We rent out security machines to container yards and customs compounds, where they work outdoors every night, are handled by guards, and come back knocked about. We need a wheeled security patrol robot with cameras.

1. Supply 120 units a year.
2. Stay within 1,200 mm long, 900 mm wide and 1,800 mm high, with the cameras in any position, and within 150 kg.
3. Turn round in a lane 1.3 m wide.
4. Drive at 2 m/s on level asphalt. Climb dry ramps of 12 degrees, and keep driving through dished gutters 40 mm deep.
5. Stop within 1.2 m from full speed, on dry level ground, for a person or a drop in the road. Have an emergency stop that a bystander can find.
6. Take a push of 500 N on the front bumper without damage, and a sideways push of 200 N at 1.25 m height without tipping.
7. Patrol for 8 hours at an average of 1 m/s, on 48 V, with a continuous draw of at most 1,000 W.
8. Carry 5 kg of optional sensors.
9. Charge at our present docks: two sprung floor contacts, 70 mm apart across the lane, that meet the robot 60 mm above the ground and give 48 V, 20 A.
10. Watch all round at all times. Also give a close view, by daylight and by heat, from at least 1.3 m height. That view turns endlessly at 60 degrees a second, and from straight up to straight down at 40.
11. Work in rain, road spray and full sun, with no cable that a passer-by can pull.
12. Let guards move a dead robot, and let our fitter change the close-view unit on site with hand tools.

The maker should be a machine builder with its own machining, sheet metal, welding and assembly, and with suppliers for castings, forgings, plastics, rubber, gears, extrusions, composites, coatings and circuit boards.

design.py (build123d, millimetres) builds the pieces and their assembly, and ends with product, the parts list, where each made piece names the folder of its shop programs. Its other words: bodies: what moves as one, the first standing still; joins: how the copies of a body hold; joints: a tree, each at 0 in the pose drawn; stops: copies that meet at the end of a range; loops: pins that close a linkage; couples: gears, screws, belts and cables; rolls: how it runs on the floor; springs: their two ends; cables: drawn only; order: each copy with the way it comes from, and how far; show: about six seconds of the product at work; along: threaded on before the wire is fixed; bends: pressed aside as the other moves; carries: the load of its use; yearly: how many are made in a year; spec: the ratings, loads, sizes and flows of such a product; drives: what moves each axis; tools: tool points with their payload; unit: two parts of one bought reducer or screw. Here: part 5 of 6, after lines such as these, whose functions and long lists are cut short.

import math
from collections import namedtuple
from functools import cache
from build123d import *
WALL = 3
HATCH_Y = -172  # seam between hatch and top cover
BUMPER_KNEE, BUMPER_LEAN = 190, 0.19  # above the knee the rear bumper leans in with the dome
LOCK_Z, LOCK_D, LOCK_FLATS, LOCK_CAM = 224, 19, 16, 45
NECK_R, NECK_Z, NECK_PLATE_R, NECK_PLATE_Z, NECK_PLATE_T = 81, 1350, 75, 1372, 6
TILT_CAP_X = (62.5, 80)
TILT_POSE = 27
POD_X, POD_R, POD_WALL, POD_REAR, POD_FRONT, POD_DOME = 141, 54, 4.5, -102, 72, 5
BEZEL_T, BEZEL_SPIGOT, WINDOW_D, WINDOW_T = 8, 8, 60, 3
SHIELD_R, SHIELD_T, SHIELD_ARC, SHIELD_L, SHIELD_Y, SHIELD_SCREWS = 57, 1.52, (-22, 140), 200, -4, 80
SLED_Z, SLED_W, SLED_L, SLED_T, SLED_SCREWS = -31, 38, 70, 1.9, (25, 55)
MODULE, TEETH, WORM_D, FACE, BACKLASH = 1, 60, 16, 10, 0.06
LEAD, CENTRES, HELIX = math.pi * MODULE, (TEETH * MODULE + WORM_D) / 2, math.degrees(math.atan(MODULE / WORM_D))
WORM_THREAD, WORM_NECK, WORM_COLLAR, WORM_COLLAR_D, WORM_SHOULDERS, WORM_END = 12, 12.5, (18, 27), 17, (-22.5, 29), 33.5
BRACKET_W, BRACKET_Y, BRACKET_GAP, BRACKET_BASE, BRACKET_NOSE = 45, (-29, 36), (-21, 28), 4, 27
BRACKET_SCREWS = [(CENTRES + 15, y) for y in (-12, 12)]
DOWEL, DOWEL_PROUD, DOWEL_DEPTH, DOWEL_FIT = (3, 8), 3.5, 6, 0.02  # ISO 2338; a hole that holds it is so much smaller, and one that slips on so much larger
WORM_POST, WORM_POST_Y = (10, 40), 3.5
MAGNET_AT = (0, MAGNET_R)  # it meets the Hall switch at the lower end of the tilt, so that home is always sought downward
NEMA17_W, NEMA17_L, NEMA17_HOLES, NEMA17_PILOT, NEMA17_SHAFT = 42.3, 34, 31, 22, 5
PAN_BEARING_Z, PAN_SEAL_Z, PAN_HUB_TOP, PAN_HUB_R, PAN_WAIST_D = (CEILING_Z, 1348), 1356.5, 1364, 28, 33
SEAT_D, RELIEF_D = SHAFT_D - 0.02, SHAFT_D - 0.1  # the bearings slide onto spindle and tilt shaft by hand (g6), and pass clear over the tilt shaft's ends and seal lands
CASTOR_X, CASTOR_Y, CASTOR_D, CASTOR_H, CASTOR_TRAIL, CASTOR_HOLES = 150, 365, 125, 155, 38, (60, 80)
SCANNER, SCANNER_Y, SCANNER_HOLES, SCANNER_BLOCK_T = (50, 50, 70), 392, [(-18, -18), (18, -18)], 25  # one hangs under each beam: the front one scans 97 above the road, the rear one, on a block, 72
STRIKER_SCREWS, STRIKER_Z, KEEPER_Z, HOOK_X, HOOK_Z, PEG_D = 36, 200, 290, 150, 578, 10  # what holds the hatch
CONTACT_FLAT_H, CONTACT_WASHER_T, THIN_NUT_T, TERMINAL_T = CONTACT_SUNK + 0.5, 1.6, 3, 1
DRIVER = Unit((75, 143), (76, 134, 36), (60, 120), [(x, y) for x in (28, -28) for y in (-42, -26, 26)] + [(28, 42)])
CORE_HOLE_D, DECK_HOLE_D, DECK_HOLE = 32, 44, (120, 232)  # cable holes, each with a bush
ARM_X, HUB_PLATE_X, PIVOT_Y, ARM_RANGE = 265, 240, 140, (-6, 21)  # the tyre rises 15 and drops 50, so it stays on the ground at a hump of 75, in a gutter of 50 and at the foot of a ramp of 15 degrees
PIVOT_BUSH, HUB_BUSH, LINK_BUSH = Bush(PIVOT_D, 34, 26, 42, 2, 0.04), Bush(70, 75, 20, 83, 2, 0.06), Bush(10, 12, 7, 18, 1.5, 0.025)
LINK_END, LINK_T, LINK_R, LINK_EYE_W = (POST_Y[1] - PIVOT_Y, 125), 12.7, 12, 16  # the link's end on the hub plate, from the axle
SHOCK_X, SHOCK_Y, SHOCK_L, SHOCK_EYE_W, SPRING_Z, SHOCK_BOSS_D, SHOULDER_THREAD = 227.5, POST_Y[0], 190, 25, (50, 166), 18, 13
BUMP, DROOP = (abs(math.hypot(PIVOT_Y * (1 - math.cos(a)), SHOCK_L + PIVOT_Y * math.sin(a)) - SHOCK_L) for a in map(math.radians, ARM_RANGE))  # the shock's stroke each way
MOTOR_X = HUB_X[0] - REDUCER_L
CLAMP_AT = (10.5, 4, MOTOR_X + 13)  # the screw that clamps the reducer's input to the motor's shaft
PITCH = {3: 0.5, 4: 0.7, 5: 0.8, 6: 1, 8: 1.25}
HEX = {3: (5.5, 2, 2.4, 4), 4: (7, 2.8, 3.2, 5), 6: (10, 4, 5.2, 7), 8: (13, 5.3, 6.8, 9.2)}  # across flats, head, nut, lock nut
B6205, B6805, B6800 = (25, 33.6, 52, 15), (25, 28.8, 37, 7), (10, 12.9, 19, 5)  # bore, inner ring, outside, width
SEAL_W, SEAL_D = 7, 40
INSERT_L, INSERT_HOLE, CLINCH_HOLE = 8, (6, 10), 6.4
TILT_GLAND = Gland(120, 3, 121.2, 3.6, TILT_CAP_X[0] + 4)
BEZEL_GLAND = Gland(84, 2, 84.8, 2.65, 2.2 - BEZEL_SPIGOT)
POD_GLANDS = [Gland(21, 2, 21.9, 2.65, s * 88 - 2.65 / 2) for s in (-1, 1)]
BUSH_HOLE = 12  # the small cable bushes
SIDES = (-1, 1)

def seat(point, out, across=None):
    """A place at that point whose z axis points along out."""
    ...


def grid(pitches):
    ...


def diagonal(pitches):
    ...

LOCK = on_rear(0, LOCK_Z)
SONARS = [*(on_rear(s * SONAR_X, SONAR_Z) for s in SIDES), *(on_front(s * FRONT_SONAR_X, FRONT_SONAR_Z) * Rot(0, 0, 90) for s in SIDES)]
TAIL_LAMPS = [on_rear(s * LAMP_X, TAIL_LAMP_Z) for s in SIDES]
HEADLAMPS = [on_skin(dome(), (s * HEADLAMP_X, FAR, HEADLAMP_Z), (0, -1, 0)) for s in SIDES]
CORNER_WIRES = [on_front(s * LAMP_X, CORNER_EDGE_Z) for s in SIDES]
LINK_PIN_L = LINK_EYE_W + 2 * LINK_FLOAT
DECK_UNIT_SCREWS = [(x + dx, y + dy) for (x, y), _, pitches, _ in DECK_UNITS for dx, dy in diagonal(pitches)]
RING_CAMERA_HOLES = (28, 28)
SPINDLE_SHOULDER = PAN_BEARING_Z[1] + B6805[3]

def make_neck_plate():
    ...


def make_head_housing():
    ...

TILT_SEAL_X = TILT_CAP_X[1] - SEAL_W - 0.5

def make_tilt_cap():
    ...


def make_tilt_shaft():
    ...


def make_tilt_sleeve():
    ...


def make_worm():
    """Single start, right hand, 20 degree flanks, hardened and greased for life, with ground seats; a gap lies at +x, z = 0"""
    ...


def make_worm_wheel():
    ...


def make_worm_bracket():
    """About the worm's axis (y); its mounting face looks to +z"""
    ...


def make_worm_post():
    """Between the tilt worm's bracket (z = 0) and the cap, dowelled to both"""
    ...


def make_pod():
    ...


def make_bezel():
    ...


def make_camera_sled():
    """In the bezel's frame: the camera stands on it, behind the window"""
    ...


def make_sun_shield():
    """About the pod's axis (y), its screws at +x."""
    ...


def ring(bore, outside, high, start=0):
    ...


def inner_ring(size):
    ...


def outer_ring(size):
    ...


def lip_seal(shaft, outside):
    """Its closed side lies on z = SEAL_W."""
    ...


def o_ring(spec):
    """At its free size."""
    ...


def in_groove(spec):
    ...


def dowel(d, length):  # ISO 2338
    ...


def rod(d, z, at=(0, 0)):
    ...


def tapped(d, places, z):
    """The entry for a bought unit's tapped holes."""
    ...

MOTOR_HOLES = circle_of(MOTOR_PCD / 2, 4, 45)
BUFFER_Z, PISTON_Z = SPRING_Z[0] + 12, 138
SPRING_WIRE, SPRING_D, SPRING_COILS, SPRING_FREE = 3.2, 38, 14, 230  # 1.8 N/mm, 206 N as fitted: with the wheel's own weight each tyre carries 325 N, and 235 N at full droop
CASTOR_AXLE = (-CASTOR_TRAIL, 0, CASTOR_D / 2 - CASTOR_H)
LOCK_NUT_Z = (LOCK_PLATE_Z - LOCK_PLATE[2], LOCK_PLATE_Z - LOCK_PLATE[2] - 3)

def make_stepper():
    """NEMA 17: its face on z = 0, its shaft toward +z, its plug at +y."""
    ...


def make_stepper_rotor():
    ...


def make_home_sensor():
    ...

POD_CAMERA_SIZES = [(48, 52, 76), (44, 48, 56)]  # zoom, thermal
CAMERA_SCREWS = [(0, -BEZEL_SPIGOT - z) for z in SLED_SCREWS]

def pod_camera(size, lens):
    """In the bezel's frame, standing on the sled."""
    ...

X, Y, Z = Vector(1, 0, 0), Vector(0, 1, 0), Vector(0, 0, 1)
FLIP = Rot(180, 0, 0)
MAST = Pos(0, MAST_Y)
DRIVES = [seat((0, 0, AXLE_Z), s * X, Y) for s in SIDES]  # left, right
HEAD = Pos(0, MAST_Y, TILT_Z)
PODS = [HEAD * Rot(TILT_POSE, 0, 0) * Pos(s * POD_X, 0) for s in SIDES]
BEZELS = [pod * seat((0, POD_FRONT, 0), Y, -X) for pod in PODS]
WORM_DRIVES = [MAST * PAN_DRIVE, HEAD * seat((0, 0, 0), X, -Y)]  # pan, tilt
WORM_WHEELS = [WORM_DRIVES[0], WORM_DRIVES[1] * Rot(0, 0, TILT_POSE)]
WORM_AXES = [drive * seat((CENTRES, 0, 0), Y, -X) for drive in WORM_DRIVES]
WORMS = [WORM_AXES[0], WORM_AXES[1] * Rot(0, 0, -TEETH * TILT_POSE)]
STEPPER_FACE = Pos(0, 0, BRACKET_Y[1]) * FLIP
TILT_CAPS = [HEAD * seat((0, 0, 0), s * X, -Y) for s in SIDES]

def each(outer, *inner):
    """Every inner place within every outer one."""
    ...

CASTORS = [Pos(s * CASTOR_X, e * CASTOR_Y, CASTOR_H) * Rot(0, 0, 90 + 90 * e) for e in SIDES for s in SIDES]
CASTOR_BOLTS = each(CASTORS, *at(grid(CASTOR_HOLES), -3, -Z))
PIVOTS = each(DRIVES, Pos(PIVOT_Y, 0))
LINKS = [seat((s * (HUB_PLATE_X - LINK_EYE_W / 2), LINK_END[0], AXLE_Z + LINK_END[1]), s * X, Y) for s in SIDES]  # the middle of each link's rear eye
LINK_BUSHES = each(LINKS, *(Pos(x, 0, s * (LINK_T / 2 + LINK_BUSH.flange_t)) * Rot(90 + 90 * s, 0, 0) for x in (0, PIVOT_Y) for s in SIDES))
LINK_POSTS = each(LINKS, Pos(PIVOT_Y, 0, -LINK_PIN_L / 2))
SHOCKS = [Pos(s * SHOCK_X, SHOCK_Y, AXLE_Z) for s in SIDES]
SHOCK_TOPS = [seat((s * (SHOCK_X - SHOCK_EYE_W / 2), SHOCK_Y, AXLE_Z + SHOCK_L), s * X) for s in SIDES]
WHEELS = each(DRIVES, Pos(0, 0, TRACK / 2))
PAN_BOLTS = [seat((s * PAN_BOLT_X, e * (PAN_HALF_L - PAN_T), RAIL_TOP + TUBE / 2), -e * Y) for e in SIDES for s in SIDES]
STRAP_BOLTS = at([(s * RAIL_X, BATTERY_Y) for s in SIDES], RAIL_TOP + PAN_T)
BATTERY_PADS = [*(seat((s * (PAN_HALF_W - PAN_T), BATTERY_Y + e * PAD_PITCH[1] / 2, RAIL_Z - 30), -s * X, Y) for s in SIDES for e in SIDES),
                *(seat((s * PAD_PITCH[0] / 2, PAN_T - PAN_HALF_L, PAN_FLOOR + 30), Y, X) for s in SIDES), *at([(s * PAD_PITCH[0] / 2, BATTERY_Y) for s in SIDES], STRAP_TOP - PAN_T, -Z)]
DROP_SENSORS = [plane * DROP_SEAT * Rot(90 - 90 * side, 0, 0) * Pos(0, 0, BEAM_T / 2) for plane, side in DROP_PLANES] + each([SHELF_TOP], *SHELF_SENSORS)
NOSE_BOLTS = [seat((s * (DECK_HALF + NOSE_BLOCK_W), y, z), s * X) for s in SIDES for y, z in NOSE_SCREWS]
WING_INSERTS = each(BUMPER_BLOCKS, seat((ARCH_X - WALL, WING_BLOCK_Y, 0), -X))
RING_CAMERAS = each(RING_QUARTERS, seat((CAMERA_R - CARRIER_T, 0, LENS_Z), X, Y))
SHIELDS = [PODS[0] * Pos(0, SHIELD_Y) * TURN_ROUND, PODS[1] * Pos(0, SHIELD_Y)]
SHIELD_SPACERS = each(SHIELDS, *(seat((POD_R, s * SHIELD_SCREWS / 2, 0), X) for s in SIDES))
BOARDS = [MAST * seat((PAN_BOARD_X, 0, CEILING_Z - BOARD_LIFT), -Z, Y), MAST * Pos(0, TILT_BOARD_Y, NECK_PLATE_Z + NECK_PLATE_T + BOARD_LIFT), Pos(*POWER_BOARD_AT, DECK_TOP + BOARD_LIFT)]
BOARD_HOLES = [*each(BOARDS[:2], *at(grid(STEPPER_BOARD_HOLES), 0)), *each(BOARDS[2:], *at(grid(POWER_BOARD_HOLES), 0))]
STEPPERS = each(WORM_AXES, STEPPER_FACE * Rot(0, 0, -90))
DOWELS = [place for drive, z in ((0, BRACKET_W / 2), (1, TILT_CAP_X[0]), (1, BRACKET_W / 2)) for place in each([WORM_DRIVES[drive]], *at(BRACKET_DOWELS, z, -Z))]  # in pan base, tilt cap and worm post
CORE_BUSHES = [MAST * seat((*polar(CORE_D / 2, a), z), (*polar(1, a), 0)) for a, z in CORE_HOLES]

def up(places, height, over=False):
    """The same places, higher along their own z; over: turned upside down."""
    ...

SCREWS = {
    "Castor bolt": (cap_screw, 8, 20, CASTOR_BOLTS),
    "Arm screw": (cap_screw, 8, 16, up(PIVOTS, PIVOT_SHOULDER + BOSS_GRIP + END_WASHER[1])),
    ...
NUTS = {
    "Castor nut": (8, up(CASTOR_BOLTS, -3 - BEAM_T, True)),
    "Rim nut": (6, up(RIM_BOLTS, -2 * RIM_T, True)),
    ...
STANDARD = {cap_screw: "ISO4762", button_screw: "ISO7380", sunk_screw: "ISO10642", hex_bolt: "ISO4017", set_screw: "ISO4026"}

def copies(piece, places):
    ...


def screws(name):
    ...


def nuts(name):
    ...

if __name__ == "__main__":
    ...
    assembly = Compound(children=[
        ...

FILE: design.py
        MAST * Pos(0, 0, NECK_PLATE_Z) * make_neck_plate(),  # Neck plate-1
        HEAD * make_head_housing(),  # Head housing-1
        *copies(make_tilt_cap(), TILT_CAPS),  # Tilt cap
        *copies(o_ring(TILT_GLAND), each(TILT_CAPS, in_groove(TILT_GLAND))),  # Cap O-ring
        *copies(lip_seal(RELIEF_D, SEAL_D), up(TILT_CAPS, TILT_SEAL_X)),  # Tilt seal
        *copies(outer_ring(B6805), each([MAST], *(Pos(0, 0, z) for z in PAN_BEARING_Z)) + up(TILT_CAPS, TILT_CAP_X[0])),  # Head bearing outer
        *copies(inner_ring(B6805), each([MAST], *(Pos(0, 0, z) for z in PAN_BEARING_Z)) + up(TILT_CAPS, TILT_CAP_X[0])),  # Head bearing inner
        WORM_WHEELS[1] * make_tilt_shaft(),  # Tilt shaft-1
        *copies(o_ring(POD_GLANDS[0]), each(WORM_WHEELS[1:], *map(in_groove, POD_GLANDS))),  # Shaft O-ring
        WORM_WHEELS[1] * Pos(0, 0, -TILT_CAP_X[0]) * make_tilt_sleeve(),  # Tilt sleeve-1
        WORM_DRIVES[1] * Pos(BRACKET_SCREWS[0][0], WORM_POST_Y, BRACKET_W / 2) * make_worm_post(),  # Worm post-1
        *copies(dowel(*DOWEL), up(DOWELS, DOWEL_PROUD - DOWEL[1])),  # Dowel
        *copies(make_worm_wheel(), WORM_WHEELS),  # Worm wheel
        *copies(rod(4, (0, 2)), each(WORM_WHEELS, Pos(*MAGNET_AT, FACE / 2 - 2))),  # Home magnet
        *copies(make_worm_bracket(), each(WORM_DRIVES, Pos(CENTRES, 0))),  # Worm bracket
        *copies(make_home_sensor(), WORM_DRIVES),  # Home sensor
        *copies(make_worm(), WORMS),  # Worm
        *copies(outer_ring(B6800), each(WORM_AXES, Pos(0, 0, WORM_SHOULDERS[0] - B6800[3]), Pos(0, 0, WORM_SHOULDERS[1]))),  # Worm bearing outer
        *copies(inner_ring(B6800), each(WORM_AXES, Pos(0, 0, WORM_SHOULDERS[0] - B6800[3]), Pos(0, 0, WORM_SHOULDERS[1]))),  # Worm bearing inner
        *copies(make_stepper(), STEPPERS),  # Stepper
        *copies(make_stepper_rotor(), each(WORMS, STEPPER_FACE)),  # Stepper rotor
        # pods
        *copies(make_pod(), [PODS[0] * Rot(0, 180, 0), PODS[1]]),  # Pod
        *copies(make_bezel(), BEZELS),  # Bezel
        *copies(o_ring(BEZEL_GLAND), each(BEZELS, in_groove(BEZEL_GLAND))),  # Bezel O-ring
        BEZELS[0] * Pos(0, 0, BEZEL_T - 1) * rod(WINDOW_D, (-WINDOW_T, 0)),  # Glass window-1
        BEZELS[1] * Pos(0, 0, BEZEL_T - 1) * rod(WINDOW_D, (-WINDOW_T, 0)),  # Germanium window-1
        *copies(make_camera_sled(), BEZELS),  # Camera sled
        BEZELS[0] * pod_camera(POD_CAMERA_SIZES[0], 40),  # Zoom camera-1
        BEZELS[1] * pod_camera(POD_CAMERA_SIZES[1], 32),  # Thermal camera-1
        *copies(make_sun_shield(), SHIELDS),  # Sun shield
        *copies(ring(3.2, 6, SHIELD_R - POD_R - 0.08), SHIELD_SPACERS),  # Shield spacer
        # screws and nuts
        *screws("Castor bolt"),  # Castor bolt
        *screws("Arm screw"),  # Arm screw
        *screws("Well screw"),  # Well screw
        *screws("Hub screw"),  # Hub screw
        *screws("Reducer screw"),  # Reducer screw
        *screws("Motor screw"),  # Motor screw
        *screws("Clamp screw"),  # Clamp screw
        *screws("Rim bolt"),  # Rim bolt
        *screws("Wheel bolt"),  # Wheel bolt
        *screws("Pan bolt"),  # Pan bolt
        *screws("Strap bolt"),  # Strap bolt
        *screws("Stop bolt"),  # Stop bolt
        *screws("Driver screw"),  # Driver screw
        *screws("Fan screw"),  # Fan screw
        *screws("Block screw"),  # Block screw
        *screws("Striker screw"),  # Striker screw
        *screws("Speaker screw"),  # Speaker screw
        *screws("Unit screw"),  # Unit screw
        *screws("Release screw"),  # Release screw
        *screws("Scanner screw"),  # Scanner screw
        *screws("Rear scanner screw"),  # Rear scanner screw
        *screws("Sensor screw"),  # Sensor screw
        *screws("Stand screw"),  # Stand screw
        *screws("Deck screw"),  # Deck screw
        *screws("Board screw"),  # Board screw
        *screws("Foot screw"),  # Foot screw
        *screws("Bumper screw"),  # Bumper screw
        *screws("Wing screw"),  # Wing screw
        *screws("Nose screw"),  # Nose screw
        *screws("Lidar screw"),  # Lidar screw
        *screws("Crown screw"),  # Crown screw
        *screws("Lens screw"),  # Lens screw
        *screws("Panel screw"),  # Panel screw
        *screws("Cover screw"),  # Cover screw
        *screws("Floor screw"),  # Floor screw
        *screws("Boss screw"),  # Boss screw
        *screws("Pillar screw"),  # Pillar screw
        *screws("Lug screw"),  # Lug screw
        *screws("Bracket screw"),  # Bracket screw
        *screws("Ring camera screw"),  # Ring camera screw
        *screws("Slip ring screw"),  # Slip ring screw
        *screws("Slip plate screw"),  # Slip plate screw
        *screws("Head bolt"),  # Head bolt
        *screws("Stepper screw"),  # Stepper screw
        *screws("Pan drive screw"),  # Pan drive screw
        *screws("Tilt drive screw"),  # Tilt drive screw
        *screws("Spindle screw"),  # Spindle screw
        *screws("Neck screw"),  # Neck screw
        *screws("Cap screw"),  # Cap screw
        *screws("Worm set screw"),  # Worm set screw
        *screws("Wheel set screw"),  # Wheel set screw
        *screws("Pod set screw"),  # Pod set screw
        *screws("Bezel screw"),  # Bezel screw
        *screws("Sled screw"),  # Sled screw
        *screws("Pod camera screw"),  # Pod camera screw
        *screws("Shield screw"),  # Shield screw
        *nuts("Castor nut"),  # Castor nut
        *nuts("Rim nut"),  # Rim nut
        *nuts("Pan nut"),  # Pan nut
        *nuts("Strap nut"),  # Strap nut
        *nuts("Stop nut"),  # Stop nut
        *nuts("Fan nut"),  # Fan nut
        *nuts("Lens nut"),  # Lens nut
        *nuts("Well nut"),  # Well nut
    ])


# ---------------------------------------------------------------- product
def named(name, *numbers):
    return [f"{name}-{n}" for n in numbers]


def run(name, first, last):
    return named(name, *range(first, last + 1))


def share(k, *entries):
    """The k-th set (from 1) of pieces that come in equal sets; an entry is a name, or a name and its count in a set."""
    entries = [(entry, 1) if isinstance(entry, str) else entry for entry in entries]
    return [copy for name, count in entries for copy in run(name, (k - 1) * count + 1, k * count)]


def xyz(place):
    return [round(c, 3) for c in (place.position if isinstance(place, Location) else Vector(place))]


def way_of(place):
    return [round(c, 6) for c in Plane(place).z_dir]


def made(material, finish, *names):
    return {name: {"folder": name.lower().replace(" ", "_"), "material": material, "finish": finish} for name in names}


def bought(name, finish, grams, material="steel", **more):
    return {"bought": name, "finish": finish, "material": material, "grams": grams, **more}


def boxed(name, grams, finish="black plastic", **more):
    return bought(name, finish, grams, "aluminium", **more)


def bush(spec, grams):
    return bought(f"polymer flange bush, bore {spec.bore}, outside {spec.outside}, {spec.length} long, its bore E10 once pressed into an H7 seat", "dark grey plastic", grams, "acetal (POM)")


def shoulder(length, grams):
    return bought(f"stainless shoulder screw ISO 7379 10 x {length}, M8", "stainless steel", grams, "stainless steel 304", threads=[{"male": True, "d": 8, "pitch": PITCH[8], "from": [0, 0, -length], "to": [0, 0, -length - SHOULDER_THREAD]}])


def brass_nut(standard, high, grams):
    return bought(f"brass nut {standard} M6", "brass", grams, "brass C360", threads=tapped(6, [(0, 0)], (0, high)))


def collar_thread(male, z):
    return [{"male": male, "d": 22, "pitch": 1, "from": [0, 0, z[0]], "to": [0, 0, z[1]]}]


def lock_thread(male, z):
    return [{"male": male, "d": LOCK_D, "pitch": 1, "from": [0, 0, z[0]], "to": [0, 0, z[1]]}]


WHITE, BLACK, HEAD_WHITE = "#f3f3f1 plastic", "#131315 plastic", "#eeece6 paint"
CASTOR = "swivel castor with a grey rubber wheel 125 x 37, plate 85 x 100, rated 100 kg"
SHOCK = f"coil-over shock absorber {SHOCK_L} eye to eye, with spherical eyes, {BUMP + DROOP:.0f} stroke, spring 1.8 N/mm and {SPRING_FREE} free"
REDUCER = "planetary reducer, 60 flange, two stages, 25:1, 40 N m"
SERVO = "servo motor, 60 flange, 48 V 400 W, 1.27 N m, 3000 rpm, with 24 V holding brake and 2500-line encoder"
STEPPER = "stepper motor NEMA 17, 34 long, with plug, 24 V 1.2 A, 0.26 N m"
STOP_BUTTON = "emergency stop switch for a 22.3 hole, 40 mm mushroom, yellow collar, 2 NC"
CAM_LOCK = "quarter-turn lock M19 x 1 with a 45 mm cam and key"
RELEASE = "brake release box 24 V 15 W with its own protected cells, and a hold-to-run pendant on a retracting lead of 3 m"
SLIP_RING = "capsule slip ring 22 mm, 18 ways of 2 A, with two lines of 100 Mbit Ethernet"

PIECES = {
    **made("mild steel S235", "black paint", "Rail", "Cross tube", "Outrigger", "Crush sleeve", "Rear post", "Front post", "Post cap", "Shock boss", "Link boss", "Castor beam", "Beam gusset", "Bumper tab", "Foot plate", "Pivot lug", "Pivot housing", "Side plate",
           "Swing arm", "Arm boss", "Hub boss", "Hub plate", "Torque link", "Lidar foot", "Lidar stand", "Lidar plate", "Drop shelf", "Drop bracket", "Tow boss"),
    **made("mild steel S235", "zinc steel", "Striker"),
    **made("steel DC01", "zinc steel", "Lock plate"),
    **made("mild steel S235", "blackened steel", "Inner spacer", "Outer spacer"),
    **made("steel DC01", "black paint", "Belly pan", "Battery strap", "Battery stop", "Rim half"),
    **made("steel C45", "nickel", "Wheel shaft"),
    **made("steel C45", "blackened steel", "Worm"),
    **made("stainless steel 303", "stainless steel", "Spindle", "Tilt shaft", "Pivot shaft"),
    **made("phosphor bronze", "bronze", "Worm wheel"),
    **made("brass C360", "nickel", "Charging contact"),
    **made("phenolic laminate", "brown plastic", "Contact block"),
    **made("rubber EPDM", "black rubber", "Splash flap", "Crown gasket"),
    **made("aluminium 6061-T6", "aluminium", "Hub housing", "Core tube", "Foot flange", "Crown plate", "Top flange", "Clamp ring", "Pillar", "Pan sleeve", "Pan spacer", "Tilt sleeve", "Neck plate", "Worm bracket", "Worm post", "Slip plate", "Slip post", "Scanner block"),
    **made("aluminium 6061-T6", HEAD_WHITE, "Ring floor", "Ring cap", "Pan base", "Tilt cap", "Bezel"),
    **made("aluminium A356", HEAD_WHITE, "Head housing", "Pod"),
    **made("aluminium 5052-H32", "aluminium", "Deck", "Camera bracket", "Camera sled"),
    **made("aluminium 5052-H32", HEAD_WHITE, "Sun shield"),
    **made("aluminium 5052-H32", "#14161f paint", "Camera ring", "Ring lug"),
    **made("aluminium 5052-H32", "#74727a paint", "Bumper pad"),
    **made("ASA", WHITE, "Left panel", "Right panel", "Wheel cover", "Top cover", "Nose", "Hatch", "Mast rear", "Mast front", "Bumper block", "Wing block", "Mast boss", "Mast strip", "Seam lap"),
    **made("ASA", BLACK, "Rear bumper", "Front bumper", "Wheel trim", "Wheel well"),
    **made("ASA", "white plastic", "Lidar post"),
    **made("PA12", "white plastic", "Left nose block", "Right nose block", "Left hook", "Right hook", "Left socket", "Right socket", "Keeper"),
    **made("acrylic", "#7d1520 plastic", "Left tail lens", "Right tail lens"),
    **made("acrylic", "clear", "Drop window"),
    "Blue lens": {"folder": "beacon_lens", "material": "PC", "finish": "#2033c8 plastic"},
    "Red lens": {"folder": "beacon_lens", "material": "PC", "finish": "#d8203a plastic"},
    **made("FR4", "green plastic", "Power board", "Stepper board"),
    # running gear
    "Castor plate": bought(CASTOR, "zinc steel", 304),
    "Castor fork": bought(CASTOR, "zinc steel", 430),
    "Castor wheel": bought(CASTOR, "dark grey plastic", 376, "rubber"),
    "Tyre": bought("solid rubber tyre 330 x 70 for a 200 mm split rim", "black rubber", 3400, "rubber"),
    "Shock rod": bought(SHOCK, "chrome", 150),
    "Shock body": bought(SHOCK, "black paint", 260),
    "Spring": bought(SHOCK, "red paint", 100, "spring steel"),
    "Shoulder screw": shoulder(SHOCK_EYE_W, 30),
    "Link screw": shoulder(LINK_EYE_W, 24),
    "Link pin": shoulder(LINK_PIN_L, 27),
    "Pivot shim": bought("shim ring 30 x 42 x 1, stainless, DIN 988", "stainless steel", 5.3, "stainless spring steel 301"),
    "Pivot bush": bush(PIVOT_BUSH, 10),
    "Hub bush": bush(HUB_BUSH, 19),
    "Link bush": bush(LINK_BUSH, 0.7),
    "Arm key": bought("parallel key DIN6885 A 8 x 7 x 32", "steel", 13),
    "End washer": bought("shaft end washer 8.4 x 32 x 4", "zinc steel", 23),
    "Hub clip": bought("stainless shaft circlip DIN 471 70 x 2.5, groove 67 x 2.65", "stainless steel", 22, "stainless spring steel 301", flexible=True),
    "Tow eye": bought("eye bolt DIN 580 M8, 140 kg", "zinc steel", 60, threads=[{"male": True, "d": 8, "pitch": PITCH[8], "from": [0, 0, 0], "to": [0, 0, -13]}]),
    "Battery pad": bought("self-adhesive EPDM rubber pad 50 x 40 x 8", "black rubber", 18, "rubber EPDM"),
    "Contact washer": {"bought": "ISO7089 M6"},
    "Contact nut": brass_nut("ISO 4035", THIN_NUT_T, 1.5),
    "Ring terminal": bought("insulated ring terminal M6 for 4 mm2, bent 45 degrees", "yellow plastic", 2, "copper"),
    "Terminal nut": brass_nut("ISO 4032", HEX[6][2], 2.6),
    **{f"{kind} bearing {part}": {"bought": f"BEARING {size}"} for kind, size in (("Hub", 6205), ("Head", 6805), ("Worm", 6800)) for part in ("outer", "inner")},
    "Bore clip": bought("bore circlip DIN 472 52 x 2, groove 55 x 2.15", "blackened steel", 8, "spring steel", flexible=True),
    "Shaft clip": bought("shaft circlip DIN 471 25 x 1.2, groove 23.9 x 1.3", "blackened steel", 2, "spring steel", flexible=True),
    "Hub seal": bought("rotary shaft seal 35 x 52 x 7, type A, nbr", "black rubber", 14, "rubber NBR"),
    "Pan seal": bought("rotary shaft seal 28 x 40 x 7, type A, nbr", "black rubber", 8, "rubber NBR"),
    "Tilt seal": bought("rotary shaft seal 25 x 40 x 7, type A, nbr", "black rubber", 9, "rubber NBR"),
    **{f"{name} O-ring": {"bought": f"ORING {spec.bore}x{spec.cord}"} for name, spec in (("Cap", TILT_GLAND), ("Bezel", BEZEL_GLAND), ("Shaft", POD_GLANDS[0]))},
    **{name: bought("self-adhesive EPDM foam strip 3 x 3, closed cells", "black rubber", 1, "foam") for name in ("Hatch foam", "Nose foam", "Plinth foam", "Mast foam", "Ring foam")},
    "Shaft plug": bought("hole plug 14 mm", "black plastic", 2, "LDPE"),
    **{name: bought(f"nylon cable bush for a {d} mm hole", "black plastic", grams, "PA6") for name, d, grams in (("Cable bush", BUSH_HOLE, 0.4), ("Core bush", CORE_HOLE_D, 2), ("Deck bush", DECK_HOLE_D, 3))},
    "Cable liner": bought("nylon tube 14 x 12, 92 long", "white plastic", 4, "PA6"),
    "Rotor sleeve": bought("silicone tube 14 x 8, 8 long", "white rubber", 1, "silicone"),
    "Key": bought("parallel key DIN6885 A 5 x 5 x 25", "steel", 5),
    "Reducer": bought(REDUCER, "aluminium", 700, threads=tapped(5, MOTOR_HOLES, (MOTOR_X, MOTOR_X + 12))),
    "Reducer output": bought(REDUCER, "steel", 380),
    "Reducer input": bought(REDUCER, "steel", 120, threads=[{"male": False, "d": 4, "pitch": PITCH[4], "from": [CLAMP_AT[0], y, CLAMP_AT[2]], "to": [CLAMP_AT[0], -12, CLAMP_AT[2]]} for y in (-0.5,)]),
    "Servo motor": bought(SERVO, "black paint", 950),
    "Servo rotor": bought(SERVO, "steel", 380),
    "Servo brake": bought(SERVO, "aluminium", 380),
    "Servo encoder": bought(SERVO, "black plastic", 90),
    # supply and control
    "Battery": bought("LiFePO4 battery pack of 15 cells, 48 V 50 Ah, IP67, with protection board, thermistor, charge gauge on CAN and a fused charge port", "#27405f paint", 22000),
    "Servo driver": boxed("servo driver 48 V, 15 A, 30 A peak, CAN, with 24 V logic supply, quick-stop input, two-channel safe torque off, brake output and encoder repeat", 450, threads=tapped(4, diagonal(DRIVER.holes), (0, 8))),
    "Computer": boxed("fanless computer 24 V 45 W with Ethernet switch, CAN, RS-485 and amplifier", 1800, "dark grey paint"),
    "Router": boxed("5G and Wi-Fi router 24 V 8 W", 500),
    "Converter": boxed("DC-DC converter 48 V to 24 V, 10 A, fused", 300, "aluminium"),
    "Gas sensor": boxed("phosphine gas sensor 24 V 1 W, RS-485", 250),
    "Navigator": boxed("inertial unit and satellite receiver 24 V 2 W", 150),
    "Isolator": boxed("battery isolator switch 48 V 100 A", 200, "red plastic"),
    "Main fuse": boxed("fuse holder with 60 A 58 V fuse", 70),
    "Contactor": boxed("DC contactor 100 A, 24 V coil, with mirror contact", 350),
    "Precharge resistor": boxed("wirewound resistor in an aluminium case, 47 ohm 50 W", 40, "aluminium"),
    "Safety relay": boxed("programmable two-channel safety relay 24 V 5 W, Ethernet, with inputs for stop button, reset, feedback, 8k2 strips, scanners and two encoders, and separate delayed outputs", 450, "#e8b90f plastic"),
    "Brake release": boxed(RELEASE, 420, "dark grey paint"),
    "Release pendant": bought(RELEASE, "#e8b90f plastic", 60, "ABS"),

    "Head plug": bought("keyed plug and socket, 18 ways, for power and two lines of Ethernet", "black plastic", 12, "PA6"),
    "Pod plug": bought("keyed plug and socket, 6 ways, for power and Ethernet", "white plastic", 2, "PA6"),
    "Fan": bought("fan 80 mm, 24 V 2 W", "black plastic", 85, "PBT-GF30"),
    "Fan filter": bought("fan guard with filter mat, 80 mm", "black plastic", 20, "ABS"),
    "Loudspeaker": bought("weatherproof loudspeaker 78 mm square, 8 ohm 10 W", "black paint", 220),
    "Stop collar": bought(STOP_BUTTON, "#e8b90f plastic", 14, "PA6", threads=collar_thread(True, (0, -13))),
    "Stop head": bought(STOP_BUTTON, "#d81e28 plastic", 16, "PA6"),
    "Stop contacts": bought(STOP_BUTTON, "black plastic", 30, "PA6"),
    "Start button": bought("push button switch for a 22.3 hole, green, 1 NO", "#2a8a62 plastic", 35, threads=collar_thread(True, (0, -13))),
    "Button nut": bought("ring nut M22 x 1 of a push button", "black plastic", 3, "PA6", threads=collar_thread(False, (-WALL, -WALL - 6))),
    "Lock barrel": bought(CAM_LOCK, "chrome", 22, "zinc", threads=lock_thread(True, (0, -20))),
    "Lock plug": bought(CAM_LOCK, "chrome", 30, "zinc"),
    "Lock cam": bought(CAM_LOCK, "zinc steel", 12),
    "Lock nut": bought(CAM_LOCK, "zinc steel", 4, threads=lock_thread(False, LOCK_NUT_Z)),
    "Lock key": bought(CAM_LOCK, "nickel", 6),
    "Spare key": bought("spare key of the quarter-turn lock", "nickel", 6),
    "Key ring": bought("split key ring 20 mm", "nickel", 0.6, "spring steel"),
    # sensors and lamps
    "Lidar": bought("16-channel lidar 103 x 72 on its base plate, 24 V 8 W, Ethernet", "dark grey paint", 930, "aluminium"),
    "Scanner": bought("outdoor safety laser scanner 50 x 50 x 70 with switched sets of warning and protective fields, two safe outputs and Ethernet, 24 V 4 W", "black plastic", 200, "aluminium", threads=tapped(4, SCANNER_HOLES, (0, -8))),
    "Drop sensor": bought("laser distance switch, time of flight to 2 m, IP67, 24 V 1 W", "dark grey plastic", 30, "ABS"),
    "Sonar": bought("ultrasonic ranger, two transducers, 24 V, RS-485", "#4a4b50 plastic", 18, "ABS"),
    "Switching strip": bought("safety switching strip 24 x 8, 390 long, 8k2", "black rubber", 70, "rubber EPDM"),
    "Front strip": bought("hollow safety switching edge 24 x 40, 390 long, 30 of overtravel, 8k2", "black rubber", 170, "rubber EPDM"),
    "Corner strip": bought("safety switching strip 24 x 8, 160 long, 8k2", "black rubber", 30, "rubber EPDM"),
    "Tail lamp": bought("LED lamp 30 mm, red, 24 V 1 W", "red plastic", 20, "PC"),
    "Headlamp": bought("LED lamp 30 mm, white, 24 V 5 W", "clear", 25, "PC"),
    "Beacon tape": bought("LED tape 9 mm, 24 V 2 W", "white plastic", 4, "PVC"),
    "Light strip": bought("sleeved LED strip 9 x 3, red, 24 V 4 W", "#d8203a plastic", 25, "PVC"),
    "Display": bought("outdoor touch display 11.6 inch, 286 x 176, 24 V 12 W", "black plastic", 1100, "glass"),
    "Ring camera": bought("wide-angle network camera module 36 x 36, 24 V 2 W", "black plastic", 40, "ABS", threads=tapped(3, diagonal(RING_CAMERA_HOLES), (0, -6))),
    "Camera port": bought("lens bezel for an 18 mm hole", "chrome", 3, "aluminium"),
    "Port glass": bought("glass disc 14 x 1.5", "#0a0c12 plastic", 0.6, "glass"),
    "Light pipe": bought("panel light pipe for a 4 mm hole", "#b9bcc4 plastic", 0.1, "PC"),
    "Slip ring": bought(SLIP_RING, "black plastic", 40, "ABS"),
    "Slip rotor": bought(SLIP_RING, "black plastic", 15, "ABS"),
    "Stepper": bought(STEPPER, "black paint", 170, threads=tapped(3, grid((NEMA17_HOLES, NEMA17_HOLES)), (0, -4.5))),
    "Stepper rotor": bought(STEPPER, "steel", 55),
    "Home sensor": bought("Hall switch in a block housing, 5 V", "black plastic", 3, "ABS"),
    "Home magnet": {"bought": "MAGNET 4x2"},
    "Glass window": bought("coated glass window 60 x 3", "clear", 21, "glass"),
    "Germanium window": bought("germanium window 60 x 3", "#24262c plastic", 45, "glass"),
    **{name: bought(sold_as, "black paint", grams, "aluminium", threads=[{"male": False, "d": 3, "pitch": PITCH[3], "from": [x, SLED_Z + 7, z], "to": [x, SLED_Z + 13, z]} for x, z in CAMERA_SCREWS])
       for name, sold_as, grams in (("Zoom camera", "30x zoom network camera block, 24 V 5 W", 280), ("Thermal camera", "thermal network camera 384 x 288, 24 V 3 W", 160))},
    # fasteners
    "Insert": {"bought": f"INSERT M5x{INSERT_L}"},
    "Clinch nut": {"bought": "CLINCH M5"},
    "Unit nut": {"bought": "CLINCH M4"},
    "Dowel": {"bought": "ISO2338 3x8"},
    "Lidar dowel": {"bought": "ISO2338 4x12"},
    "Lidar sleeve": bought("spacer sleeve 5.3 x 8 x 3, stainless", "stainless steel", 0.7, "stainless steel 304"),
    "Board spacer": bought("spacer sleeve 3.2 x 6 x 8, nylon", "white plastic", 0.2, "PA6"),
    "Shield spacer": bought("spacer sleeve 3.2 x 6 x 3, nylon", "white plastic", 0.1, "PA6"),
    **{name: {"bought": f"{STANDARD[kind]} M{d}x{length}"} for name, (kind, d, length, _) in SCREWS.items()},
    **{name: {"bought": f"ISO10511 M{d}"} for name, (d, _) in NUTS.items()},
}

HANDS = {1: "left", 2: "right"}
END_NAMES = {1: "rear", 2: "front"}
CORNERS = {1: "rear left", 2: "rear right", 3: "front left", 4: "front right"}
AXES = {1: "pan", 2: "tilt"}
SERVO_CASE = ("Servo motor", "Servo brake", "Servo encoder")
WORM_MOUNT = ("Worm bracket", "Home sensor", ("Worm bearing outer", 2), "Stepper", ("Stepper screw", 4))
WHEEL_ON_SHAFT = ("Worm wheel", "Home magnet", "Wheel set screw")
POD_SET = ("Pod", "Bezel", "Bezel O-ring", "Shaft O-ring", "Camera sled", "Sun shield", ("Shield spacer", 2), ("Shield screw", 2), ("Bezel screw", 4), ("Sled screw", 2), ("Pod camera screw", 2), "Pod set screw")
POD_CAMERAS = {1: ("Glass window-1", "Zoom camera-1"), 2: ("Germanium window-1", "Thermal camera-1")}

BODIES = {
    "frame": ["Rail-1"],
    "arms": ["Pivot shaft-1", *(copy for k in HANDS for copy in share(k, "Swing arm", "Arm boss", "Hub boss", ("Hub bush", 2), "Arm key", "End washer", "Arm screw"))],
    **{f"{hand} hub": share(k, "Hub plate", "Shoulder screw", "Link screw", "Hub housing", "Hub clip", ("Hub bearing outer", 2), "Outer spacer", "Bore clip", "Hub seal", "Reducer", *SERVO_CASE,
                            ("Hub screw", 6), ("Reducer screw", 4), ("Motor screw", 4)) for k, hand in HANDS.items()},
    **{f"{hand} link": share(k, "Torque link", ("Link bush", 4)) for k, hand in HANDS.items()},
    **{f"{hand} wheel": share(k, "Wheel shaft", ("Hub bearing inner", 2), "Inner spacer", "Shaft clip", "Shaft plug", "Key", "Reducer output", ("Rim half", 2), "Tyre", ("Rim bolt", 6), ("Rim nut", 6), ("Wheel bolt", 6)) for k, hand in HANDS.items()},
    **{f"{hand} rotor": share(k, "Servo rotor", "Reducer input", "Clamp screw") for k, hand in HANDS.items()},
    **{f"{hand} shock body": share(k, "Shock body") for k, hand in HANDS.items()},
    **{f"{hand} shock rod": share(k, "Shock rod") for k, hand in HANDS.items()},
    **{f"{corner} fork": share(k, "Castor fork") for k, corner in CORNERS.items()},
    **{f"{corner} castor": share(k, "Castor wheel") for k, corner in CORNERS.items()},
    "head": [*share(1, "Spindle", "Slip rotor", "Rotor sleeve", "Pan sleeve", "Pan spacer", "Neck plate", ("Pod plug", 2), "Head housing", ("Head bearing inner", 2), ("Spindle screw", 4), ("Neck screw", 6), *WHEEL_ON_SHAFT, ("Tilt cap", 2), ("Cap O-ring", 2), ("Tilt seal", 2), ("Cap screw", 12), "Worm post", ("Tilt drive screw", 2)),
             *share(2, *WORM_MOUNT, ("Head bearing outer", 2), "Stepper board", ("Board spacer", 4), ("Board screw", 4)), "Shaft clip-3", "Cable liner-1", *run("Dowel", 3, 6)],
    "pods": ["Tilt shaft-1", "Cable bush-2", "Tilt sleeve-1", *share(2, *WHEEL_ON_SHAFT, ("Head bearing inner", 2)), *share(1, *POD_SET), *share(2, *POD_SET), *POD_CAMERAS[1], *POD_CAMERAS[2]],
    **{f"{axis} worm": share(k, "Worm", ("Worm bearing inner", 2), "Stepper rotor", "Worm set screw") for k, axis in AXES.items()},
    "lock": ["Lock plug-1", "Lock cam-1", "Lock key-1", "Key ring-1", "Spare key-1"],
    "hatch": ["Hatch-1", "Left hook-1", "Right hook-1", "Keeper-1"],
}


def joined(how, pieces, hosts):
    """Each piece to its host; a shorter list of hosts is shared out evenly."""
    return [[piece, hosts[k * len(hosts) // len(pieces)], how] for k, piece in enumerate(pieces)]


RAILS, PANELS, BUMPERS = run("Rail", 1, 2), ["Left panel-1", "Right panel-1"], ["Rear bumper-1", "Front bumper-1"]
PAD_STRIPS = run("Switching strip", 1, 2) + run("Front strip", 1, 2)
UNIT_NUTS = len(DECK_UNIT_SCREWS)
JOINS = [
    *([piece, rail, "weld"] for rail in RAILS for piece in share(1, ("Cross tube", 2), ("Outrigger", 2), ("Castor beam", 2))),
    *joined("weld", run("Beam gusset", 1, 4), run("Castor beam", 1, 2)), *joined("weld", run("Beam gusset", 1, 4), RAILS * 2),
    *joined("weld", run("Rear post", 1, 2), RAILS), *joined("weld", run("Front post", 1, 2), RAILS), *joined("weld", run("Pivot lug", 1, 4), RAILS),
    *joined("weld", run("Post cap", 1, 4), run("Rear post", 1, 2) + run("Front post", 1, 2)), *joined("weld", run("Shock boss", 1, 2), run("Rear post", 1, 2)),
    *joined("weld", run("Link boss", 1, 2), run("Front post", 1, 2)), *joined("weld", run("Pivot lug", 1, 4), run("Pivot housing", 1, 2)), *joined("weld", run("Bumper tab", 1, 4), run("Castor beam", 1, 2)),
    *joined("weld", run("Hub boss", 1, 2), run("Swing arm", 1, 2)), *joined("weld", ["Lidar foot-1", "Lidar plate-1", "Drop shelf-1"], ["Lidar stand-1"]),
    *joined("weld", run("Drop bracket", 1, 4), RAILS * 2), *joined("weld", run("Tow boss", 1, 2), ["Outrigger-1"]), *joined("weld", run("Ring lug", 1, 4), ["Camera ring-1"]),
    *joined("weld", run("Cross tube", 1, 2), ["Foot plate-1"]), *([plate, tube, "weld"] for plate in run("Side plate", 1, 2) for tube in run("Outrigger", 1, 2)),
    *joined("weld", run("Crush sleeve", 1, 2), RAILS), *joined("weld", run("Crush sleeve", 3, 6), run("Outrigger", 1, 2)),
    *joined("weld", run("Arm boss", 1, 2), run("Swing arm", 1, 2)), *joined("weld", ["Foot flange-1", "Crown plate-1", "Top flange-1"], ["Core tube-1"]),
    *joined("press", run("Pivot bush", 1, 2), run("Pivot housing", 1, 2)), *joined("press", run("Hub bush", 1, 4), run("Hub boss", 1, 2)), *joined("press", run("Link bush", 1, 8), run("Torque link", 1, 2)),
    *joined("press", run("Unit nut", 1, UNIT_NUTS), ["Deck-1"]), *joined("press", run("Unit nut", UNIT_NUTS + 1, UNIT_NUTS + 2), ["Battery strap-1"]),
    *joined("press", run("Dowel", 1, 6), ["Pan base-1", "Tilt cap-2", "Worm post-1"]), *joined("press", run("Lidar dowel", 1, 2), ["Lidar plate-1"]),
    *joined("press", run("Hub seal", 1, 2), run("Hub housing", 1, 2)), *joined("press", run("Shaft plug", 1, 2), run("Wheel shaft", 1, 2)),
    *joined("press", run("Hub bearing outer", 1, 4), run("Hub housing", 1, 2)), *joined("press", run("Hub bearing inner", 1, 4), run("Wheel shaft", 1, 2)),
    *joined("clamp", run("Reducer input", 1, 2), run("Servo rotor", 1, 2)), *joined("press", ["Deck bush-1", *run("Clinch nut", 1, 4)], ["Deck-1"]),
    *joined("press", run("Clinch nut", 5, 16), run("Side plate", 1, 2)), *joined("press", run("Clinch nut", 17, 18), ["Castor beam-1"]), *joined("press", run("Core bush", 1, 3), ["Core tube-1"]),
    *joined("press", run("Insert", 1, 8), run("Wing block", 1, 4) + run("Mast boss", 1, 4)),  # knurled, and melted in with a hot tip
    *joined("press", ["Pan seal-1", *run("Head bearing outer", 1, 2)], ["Pan base-1"]), *joined("press", ["Cable liner-1", "Rotor sleeve-1"], ["Spindle-1"]),
    *joined("press", run("Cable bush", 1, 3), ["Slip plate-1", "Tilt shaft-1", "Lidar stand-1"]), ["Slip rotor-1", "Rotor sleeve-1", "press"],
    *joined("press", run("Cap O-ring", 1, 2), run("Tilt cap", 1, 2)),  # stretched into their grooves
    *joined("press", run("Tilt seal", 1, 2), run("Tilt cap", 1, 2)), *joined("press", run("Head bearing outer", 3, 4), run("Tilt cap", 1, 2)),
    *joined("press", run("Worm bearing outer", 1, 4), run("Worm bracket", 1, 2)), *joined("press", run("Worm bearing inner", 1, 4), run("Worm", 1, 2)),
    *(join for name in ("Blue lens", "Red lens", "Light strip") for join in joined("glue", run(name, 1, 2), PANELS)), *joined("glue", run("Beacon tape", 1, 4), PANELS * 2),
    *joined("glue", run("Wheel trim", 1, 2), run("Wheel cover", 1, 2)), *joined("glue", ["Left socket-1", "Right socket-1", "Hatch foam-1", "Nose foam-1", "Plinth foam-1", *run("Seam lap", 1, 2)], ["Top cover-1"]),
    *joined("glue", ["Left nose block-1", "Right nose block-1", *run("Headlamp", 1, 2)], ["Nose-1"]), *joined("glue", BODIES["hatch"][1:], ["Hatch-1"]),
    *(join for name in ("Bumper block", "Wing block", "Sonar") for join in joined("glue", run(name, 1, 4), BUMPERS)), *joined("glue", PAD_STRIPS, BUMPERS), ["Drop window-1", "Lidar post-1", "glue"],
    *joined("glue", [*run("Tail lamp", 1, 2), "Lock plate-1"], BUMPERS[:1]), *joined("glue", run("Corner strip", 1, 2), BUMPERS[1:]), *joined("glue", PAD_STRIPS, run("Bumper pad", 1, 2)),  # lamps and sonars lie on silicone, and are cut free to change
    *joined("glue", ["Mast rear-1", "Display-1", *run("Mast boss", 1, 2)], ["Mast front-1"]), *joined("glue", run("Mast boss", 3, 4), ["Mast rear-1"]),  # the display lies on double-sided sealing tape
    *([piece, half, "glue"] for half in ("Mast front-1", "Mast rear-1") for piece in (*run("Mast strip", 1, 2), "Mast foam-1")), *joined("glue", run("Ring foam", 1, 2), ["Ring floor-1", "Ring cap-1"]),
    *joined("glue", run("Splash flap", 1, 4) + run("Battery pad", 1, 6), ["Belly pan-1"]), *joined("glue", run("Battery pad", 7, 8), ["Battery strap-1"]),
    ["Head plug-1", "Slip plate-1", "glue"], *joined("glue", run("Pod plug", 1, 2), ["Neck plate-1"]),  # on self-adhesive holders
    *([key, "Key ring-1", "linked"] for key in ("Lock key-1", "Spare key-1")),
    *joined("glue", run("Camera port", 1, 4) + run("Light pipe", 1, 4), ["Camera ring-1"]), *joined("glue", run("Port glass", 1, 4), run("Camera port", 1, 4)),
    *joined("glue", run("Home magnet", 1, 2), run("Worm wheel", 1, 2)), *joined("glue", run("Home sensor", 1, 2), run("Worm bracket", 1, 2)),
    *joined("glue", [POD_CAMERAS[k][0] for k in HANDS], run("Bezel", 1, 2)),
]


def hinge(name, on, place, axis=None, moves=None, **more):
    return {"name": name, "type": "hinge", "on": on, "moves": moves or name, "at": xyz(place), "axis": xyz(axis) if axis else way_of(place), **more}


TILT_RANGE = [-90 - TILT_POSE, 90 - TILT_POSE]
JOINTS = [
    hinge("arms", "frame", PIVOTS[1], X, range=list(ARM_RANGE)),
    *(joint for k, hand in HANDS.items() for joint in (
        hinge(f"{hand} hub", "arms", DRIVES[k - 1] * Pos(0, 0, ARM_X), X),
        hinge(f"{hand} link", "frame", LINKS[k - 1] * Pos(PIVOT_Y, 0), X),
        hinge(f"{hand} wheel", f"{hand} hub", WHEELS[k - 1], -X),
        hinge(f"{hand} rotor", f"{hand} hub", DRIVES[k - 1] * Pos(0, 0, MOTOR_X), -X),
        hinge(f"{hand} shock body", "frame", SHOCKS[k - 1] * Pos(0, 0, SHOCK_L), X),
        {"name": f"{hand} shock rod", "type": "slide", "on": f"{hand} shock body", "moves": f"{hand} shock rod", "at": xyz(SHOCKS[k - 1] * Pos(0, 0, PISTON_Z)), "axis": xyz(Z)})),
    *(joint for k, corner in CORNERS.items() for joint in (
        hinge(f"{corner} fork", "frame", CASTORS[k - 1]),
        hinge(f"{corner} castor", f"{corner} fork", CASTORS[k - 1] * seat(CASTOR_AXLE, Y)))),
    hinge("pan", "frame", MAST * Pos(0, 0, SPINDLE_SHOULDER), moves="head"),
    hinge("tilt", "head", HEAD, X, moves="pods", range=TILT_RANGE),
    hinge("pan worm", "frame", WORM_AXES[0]),
    hinge("tilt worm", "head", WORM_AXES[1]),
    hinge("lock", "frame", LOCK, range=[0, 90], holds_by=["Lock plug-1", "Lock barrel-1"]),  # its wafers hold it, and its own stops end the quarter turn
    {"name": "hatch", "type": "slide", "on": "frame", "moves": "hatch", "at": [0, HATCH_Y, HOOK_Z], "axis": xyz(-Y), "range": [0, 120], "comes_out": True, "after": {"lock": 90}},
]


# ---------------------------------------------------------------- order of assembly
def put(pieces, way=None, travel=60, **more):
    step = {"put": [pieces] if isinstance(pieces, str) else pieces}
    if way is not None:
        step.update({"from": way_of(way) if isinstance(way, Location) else xyz(way), "travel": travel})
    return {**step, **more}


def along(places, pieces, travel=60, sign=1):
    """Each piece comes along its place's z axis; those from one way go in one step."""
    steps = {}
    for place, piece in zip(places, pieces):
        steps.setdefault(tuple(sign * c + 0 for c in way_of(place)), []).append(piece)
    return [{"put": same, "from": list(way), "travel": travel} for way, same in steps.items()]


def fasten(name, k=1, sets=1, further=0):
    """The k-th of so many equal sets of these screws or nuts, one by one."""
    places, travel = (SCREWS[name][3], SCREWS[name][2] + 2) if name in SCREWS else (NUTS[name][1], 2 * NUTS[name][0])
    count = len(places) // sets
    return [put(f"{name}-{n + 1}", places[n], travel + further) for n in range((k - 1) * count, k * count)]


def group(name, steps, way=None, travel=60, **more):
    return [{"group": name, "steps": steps}, put(f"@{name}", way, travel, **more)]


def bearing(kind, k):
    return share(k, f"{kind} bearing outer", f"{kind} bearing inner")


def wheel_drive(k):
    out, hand = SIDES[k - 1] * X, HANDS[k]
    motor = [put(share(k, "Reducer", "Reducer input", "Reducer output")), put(f"Key-{k}", Y, 10)]
    hub = [put(f"Hub housing-{k}"), put(bearing("Hub", 2 * k - 1), out, 70), put(share(k, "Outer spacer", "Inner spacer"), out), put(bearing("Hub", 2 * k), out), put(f"Bore clip-{k}", out, 20),
           put(f"Hub seal-{k}", out, 20), put(f"Hub plate-{k}", -out, 30), *fasten("Hub screw", k, 2)]
    arm = [put(f"Swing arm-{k}"), put(share(k, "Arm boss", "Hub boss"), out, 80), put(f"Hub bush-{2 * k - 1}", -out, 30), put(f"Hub bush-{2 * k}", out, 30), *group(f"{hand} hub", hub, -out, 80), put(f"Hub clip-{k}", out, 15),
           put(f"Wheel shaft-{k}", out, 80), put(f"Shaft clip-{k}", -out, 30), put(f"Shaft plug-{k}", out, 15),
           *group(f"{hand} reducer", motor, -out), *fasten("Reducer screw", k, 2), put(share(k, *SERVO_CASE, "Servo rotor"), -out, 40), *fasten("Motor screw", k, 2), *fasten("Clamp screw", k, 2, 30)]
    link = [put(f"Torque link-{k}"), *along(LINK_BUSHES[4 * k - 4:4 * k], share(k, ("Link bush", 4)), 10, -1)]
    wheel = [put(f"Tyre-{k}"), put(f"Rim half-{2 * k - 1}", out), put(f"Rim half-{2 * k}", -out), *fasten("Rim bolt", k, 2), *fasten("Rim nut", k, 2)]
    return [put(share(k, "Shock rod", "Shock body", "Spring"), -Z, 320), put(f"Shoulder screw-{k + 2}", out, 40), put(f"Pivot shim-{k}", out, 50), put(f"Arm key-{k}", Y, 10), *group(f"{hand} arm", arm, out, 400), put(f"End washer-{k}", out, 30), *fasten("Arm screw", k, 2, 10),
            put(f"Shoulder screw-{k}", -out, 40), *group(f"{hand} link", link, Z, 150), put(f"Link screw-{k}", -out, 32), put(f"Link pin-{k}", out, 36),
            put(f"Wheel well-{k}", path=[xyz(-2.5 * out), xyz(420 * Z)]), *fasten("Well screw", k, 2), *fasten("Well nut", k, 2), *group(f"{hand} wheel", wheel, out, 120), *fasten("Wheel bolt", k, 2)]


def board_on_posts(k, name):
    return [*along(BOARD_HOLES[4 * k - 4:4 * k], share(k, ("Board spacer", 4))), put(name, BOARDS[k - 1]), *fasten("Board screw", k, 3)]


def bumper(k):
    out, blocks = SIDES[k - 1] * Y, (2 * k - 1, 2 * k)
    steps = [put(BUMPERS[k - 1]), put(named("Bumper block", *blocks), -out)]
    for n in blocks:
        steps += group(f"wing block {n}", [put(f"Wing block-{n}"), put(f"Insert-{n}", WING_INSERTS[n - 1], 12)], WING_INSERTS[n - 1])
    steps += [put(PAD_STRIPS[2 * k - 2:2 * k], out, 20), put(f"Bumper pad-{k}", out, 20), *along(SONARS[2 * k - 2:], named("Sonar", *blocks), 20, -1)]
    if k == 1:
        steps += [*along(TAIL_LAMPS, run("Tail lamp", 1, 2), 20, -1), put(["Left tail lens-1", "Right tail lens-1"], out, 20), *fasten("Lens screw"), *fasten("Lens nut"), put("Lock plate-1", LOCK * FLIP, 20),
                  put(share(1, "Lock barrel", "Lock plug"), LOCK, 40), put("Lock nut-1", LOCK * FLIP, 30), put("Lock cam-1", LOCK * FLIP, 20)]
    else:
        steps += along(CORNER_WIRES, run("Corner strip", 1, 2), 20)
    path = [[0, -30 * BUMPER_LEAN, -30], [0, -280, 0]] if k == 1 else [[0, 280, 0]]  # the lock's cam slips in behind the hatch
    return [*group(("rear bumper", "front bumper")[k - 1], steps, path=path), *fasten("Bumper screw", k, 2), *fasten("Wing screw", k, 2)]


def castor_nuts():
    """The outer ones come in from the middle, under the rails; the inner ones from above."""
    return [put(f"Castor nut-{n}", path=[xyz(16 * Z), xyz(-math.copysign(45, place.position.X) * X)]) if abs(place.position.X) > CASTOR_X else put(f"Castor nut-{n}", Z, 16)
            for n, place in enumerate(CASTOR_BOLTS, 1)]


def drop_sensors(first, last):
    return [step for n in range(first, last + 1) for step in (put(f"Drop sensor-{n}", DROP_SENSORS[n - 1], 15), *fasten("Sensor screw", n, len(DROP_SENSORS)))]


def side_plate(k):
    out = SIDES[k - 1] * X
    return group(f"{HANDS[k]} side plate", [put(f"Side plate-{k}"), put(run("Clinch nut", 6 * k - 1, 6 * k + 4), -out, 10)], out)


def side(k):
    out = SIDES[k - 1] * X
    lamps = [put(PANELS[k - 1]), put([*named("Beacon tape", k, k + 2), f"Light strip-{k}"], out, 30), put(share(k, "Blue lens", "Red lens"), Vector(SIDES[k - 1], -0.7, 0.5).normalized(), 30)]
    return [*group(f"{HANDS[k]} panel", lamps, out, 130), *fasten("Panel screw", k, 2), *group(f"{HANDS[k]} wheel cover", [put(f"Wheel cover-{k}"), put(f"Wheel trim-{k}", out, 10)], out), *fasten("Cover screw", k, 2)]


def worm_unit(k):
    axis = WORM_AXES[k - 1]
    return [put(f"Worm bracket-{k}"), put(bearing("Worm", 2 * k - 1), axis, 70), put(f"Worm-{k}", axis, 70), put(bearing("Worm", 2 * k), axis, 15), put(share(k, "Stepper", "Stepper rotor"), axis, 30),
            *fasten("Stepper screw", k, 2), *fasten("Worm set screw", k, 2), put(f"Home sensor-{k}", WORM_DRIVES[k - 1] * FLIP, 50)]


def worm_wheel(k):
    """It slides into mesh along its own helix."""
    place = WORM_WHEELS[k - 1]
    return [*group(f"{AXES[k]} wheel", [put(f"Worm wheel-{k}"), put(f"Home magnet-{k}", place, 10)], place * FLIP, 115, lead=round(LEAD * TEETH / math.tan(math.radians(HELIX))), at=xyz(place)), *fasten("Wheel set screw", k, 2)]


def tilt_cap(k, *more):
    out = SIDES[k - 1] * X
    return [*group(f"{HANDS[k]} cap", [put(f"Tilt cap-{k}"), put(f"Cap O-ring-{k}", -out, 15), put(bearing("Head", k + 2), -out, 15), put(f"Tilt seal-{k}", out, 15), *more], out), *fasten("Cap screw", k, 2)]


def ring_camera(n):
    """Its lens slides into the port from inside."""
    back = RING_CAMERAS[n - 1] * FLIP
    steps = [put(f"Camera bracket-{n}"), put(f"Ring camera-{n}", back, 45), *fasten("Ring camera screw", n, 4)]
    return [*group(f"ring camera {n}", steps, path=[xyz(6 * Vector(way_of(back))), xyz(110 * Z)]), *fasten("Bracket screw", n, 4)]


def pod(k):
    (window, camera), front = POD_CAMERAS[k], BEZELS[k - 1]
    sled = [put(f"Camera sled-{k}"), put(camera, PODS[k - 1]), *fasten("Pod camera screw", k, 2)]
    bezel = [put(f"Bezel-{k}"), put(f"Bezel O-ring-{k}", front * FLIP, 10), put(window, front, 10), *group(f"{HANDS[k]} sled", sled, front * FLIP, 20), *fasten("Sled screw", k, 2)]
    return [put(f"Shaft O-ring-{k}", SIDES[k - 1] * X, 25), put(f"Pod-{k}", SIDES[k - 1] * X, 40), put(f"Pod set screw-{k}", front, 100), *group(f"{HANDS[k]} bezel", bezel, front, 110), *fasten("Bezel screw", k, 2),
            *along(SHIELD_SPACERS[2 * k - 2:], share(k, ("Shield spacer", 2)), 10), put(f"Sun shield-{k}", SHIELDS[k - 1] * seat((0, 0, 0), X + Z), 80), *fasten("Shield screw", k, 2)]


FRAME_STEPS = [put(RAILS), put(run("Cross tube", 1, 2), Z), put(share(1, ("Outrigger", 2), ("Rear post", 2), ("Front post", 2), "Foot plate"), Z), put(run("Post cap", 1, 4), Z),
               *along(SHOCK_TOPS + LINK_POSTS, share(1, ("Shock boss", 2), ("Link boss", 2))), *along(STRAP_BOLTS + PAN_BOLTS, run("Crush sleeve", 1, 6), 35),
               *group("rear beam", [put("Castor beam-1"), put(run("Clinch nut", 17, 18), Y, 10)], -Z), put(["Castor beam-2", *run("Pivot lug", 1, 4)], -Z), put(named("Beam gusset", 1, 3), -X, 20), put(named("Beam gusset", 2, 4), X, 20),
               put(run("Bumper tab", 1, 4), Z), put(run("Drop bracket", 1, 4), -Z), put(run("Tow boss", 1, 2), -Y, 20), *along(PIVOTS, run("Pivot housing", 1, 2), 35),
               *side_plate(1), *side_plate(2), *along(PIVOTS, run("Pivot bush", 1, 2), 30), put("Pivot shaft-1", X, 620), put("Striker-1", -Y), *fasten("Striker screw"), put(run("Tow eye", 1, 2), -Y, 20),
               *(put(share(k, "Castor plate", "Castor fork", "Castor wheel"), -Z) for k in CORNERS), *fasten("Castor bolt"), *castor_nuts(),
               put("Scanner block-1", -Z), put(run("Scanner", 1, 2), -Z), *fasten("Scanner screw"), *fasten("Rear scanner screw"), *drop_sensors(1, 4)]
PAN_STEPS = [put("Belly pan-1"), *along(BATTERY_PADS, run("Battery pad", 1, 6), 20), put(run("Fan", 1, 2), Z, 150), put(run("Fan filter", 1, 2), Y), put(run("Fan filter", 3, 4), -Y), *fasten("Fan screw"), *fasten("Fan nut"),
             put(run("Servo driver", 1, 2), Z, 180), *fasten("Driver screw"), put("Contact block-1", -Z), *fasten("Block screw"), put("Battery stop-1", Z, 180), *fasten("Stop bolt"), *fasten("Stop nut"),
             put(run("Charging contact", 1, 2), -Z), *(put(run(name, 1, 2), Z, 20) for name in ("Contact washer", "Contact nut", "Ring terminal", "Terminal nut"))]
STRAP_STEPS = [put("Battery strap-1"), put([*run("Unit nut", UNIT_NUTS + 1, UNIT_NUTS + 2), *run("Battery pad", 7, 8)], -Z, 10), put(share(1, "Brake release", "Release pendant"), Z), *fasten("Release screw", further=40)]
CORE_STEPS = [put("Core tube-1"), put("Crown plate-1", Z, 520), put("Foot flange-1", -Z), put("Top flange-1", Z), *along(CORE_BUSHES, run("Core bush", 1, 3), 12)]
DECK_STEPS = [put("Deck-1"), put("Deck bush-1", Z, 12), *along(NOSE_BOLTS, run("Clinch nut", 1, 4), 10, -1), put(run("Unit nut", 1, UNIT_NUTS), -Z, 10),
              put(share(1, "Computer", "Router", "Gas sensor", "Converter", "Navigator", "Isolator", "Main fuse", ("Contactor", 2), "Precharge resistor", "Safety relay"), Z), *fasten("Unit screw", further=60), *board_on_posts(3, "Power board-1")]
STAND_STEPS = [put("Lidar stand-1"), put("Lidar foot-1", -Z), put("Lidar plate-1", Z), put("Drop shelf-1", Y), put(run("Lidar dowel", 1, 2), Z, 10), put("Cable bush-3", -Y, 10), *drop_sensors(5, 7)]
TOP_STEPS = [put("Top cover-1"), put(["Left socket-1", "Right socket-1", "Nose foam-1", *run("Seam lap", 1, 2)], -Z), put("Hatch foam-1", -Y, 10), put("Plinth foam-1", Z, 10),
             put(share(1, "Stop collar", "Stop head"), Z), put("Start button-1", Z), put(run("Button nut", 1, 2), -Z), put("Stop contacts-1", -Z)]
NOSE_STEPS = [put("Nose-1"), put(["Left nose block-1", "Right nose block-1"], -Y), *along(HEADLAMPS, run("Headlamp", 1, 2), 20, -1)]
HATCH_STEPS = [put("Hatch-1"), put(BODIES["hatch"][1:], Y)]
MAST_STEPS = [put("Mast front-1"), put("Display-1", Y), put(run("Mast strip", 1, 2), Z, 500), put("Mast rear-1", -Y), *(step for n in CORNERS for step in group(f"mast boss {n}", [put(f"Mast boss-{n}"), put(f"Insert-{4 + n}", Z, 12)], Z)), put("Mast foam-1", Z, 10)]
FLOOR_STEPS = [put("Ring floor-1"), put("Ring foam-1", Z, 12), put(run("Pillar", 1, 4), Z), *fasten("Pillar screw")]
RING_STEPS = [put("Camera ring-1"), put(run("Ring lug", 1, 4), -Z, 20), *along(RING_CAMERAS * 2, share(1, ("Camera port", 4), ("Light pipe", 4)), 10), *along(RING_CAMERAS, run("Port glass", 1, 4), 10)]
NECK_STEPS = [put("Neck plate-1"), put("Spindle-1", -Z), put("Cable liner-1", Z, 100), put("Rotor sleeve-1", -Z, 12), *fasten("Spindle screw"), put(run("Pod plug", 1, 2), Z, 10), *board_on_posts(2, "Stepper board-2")]
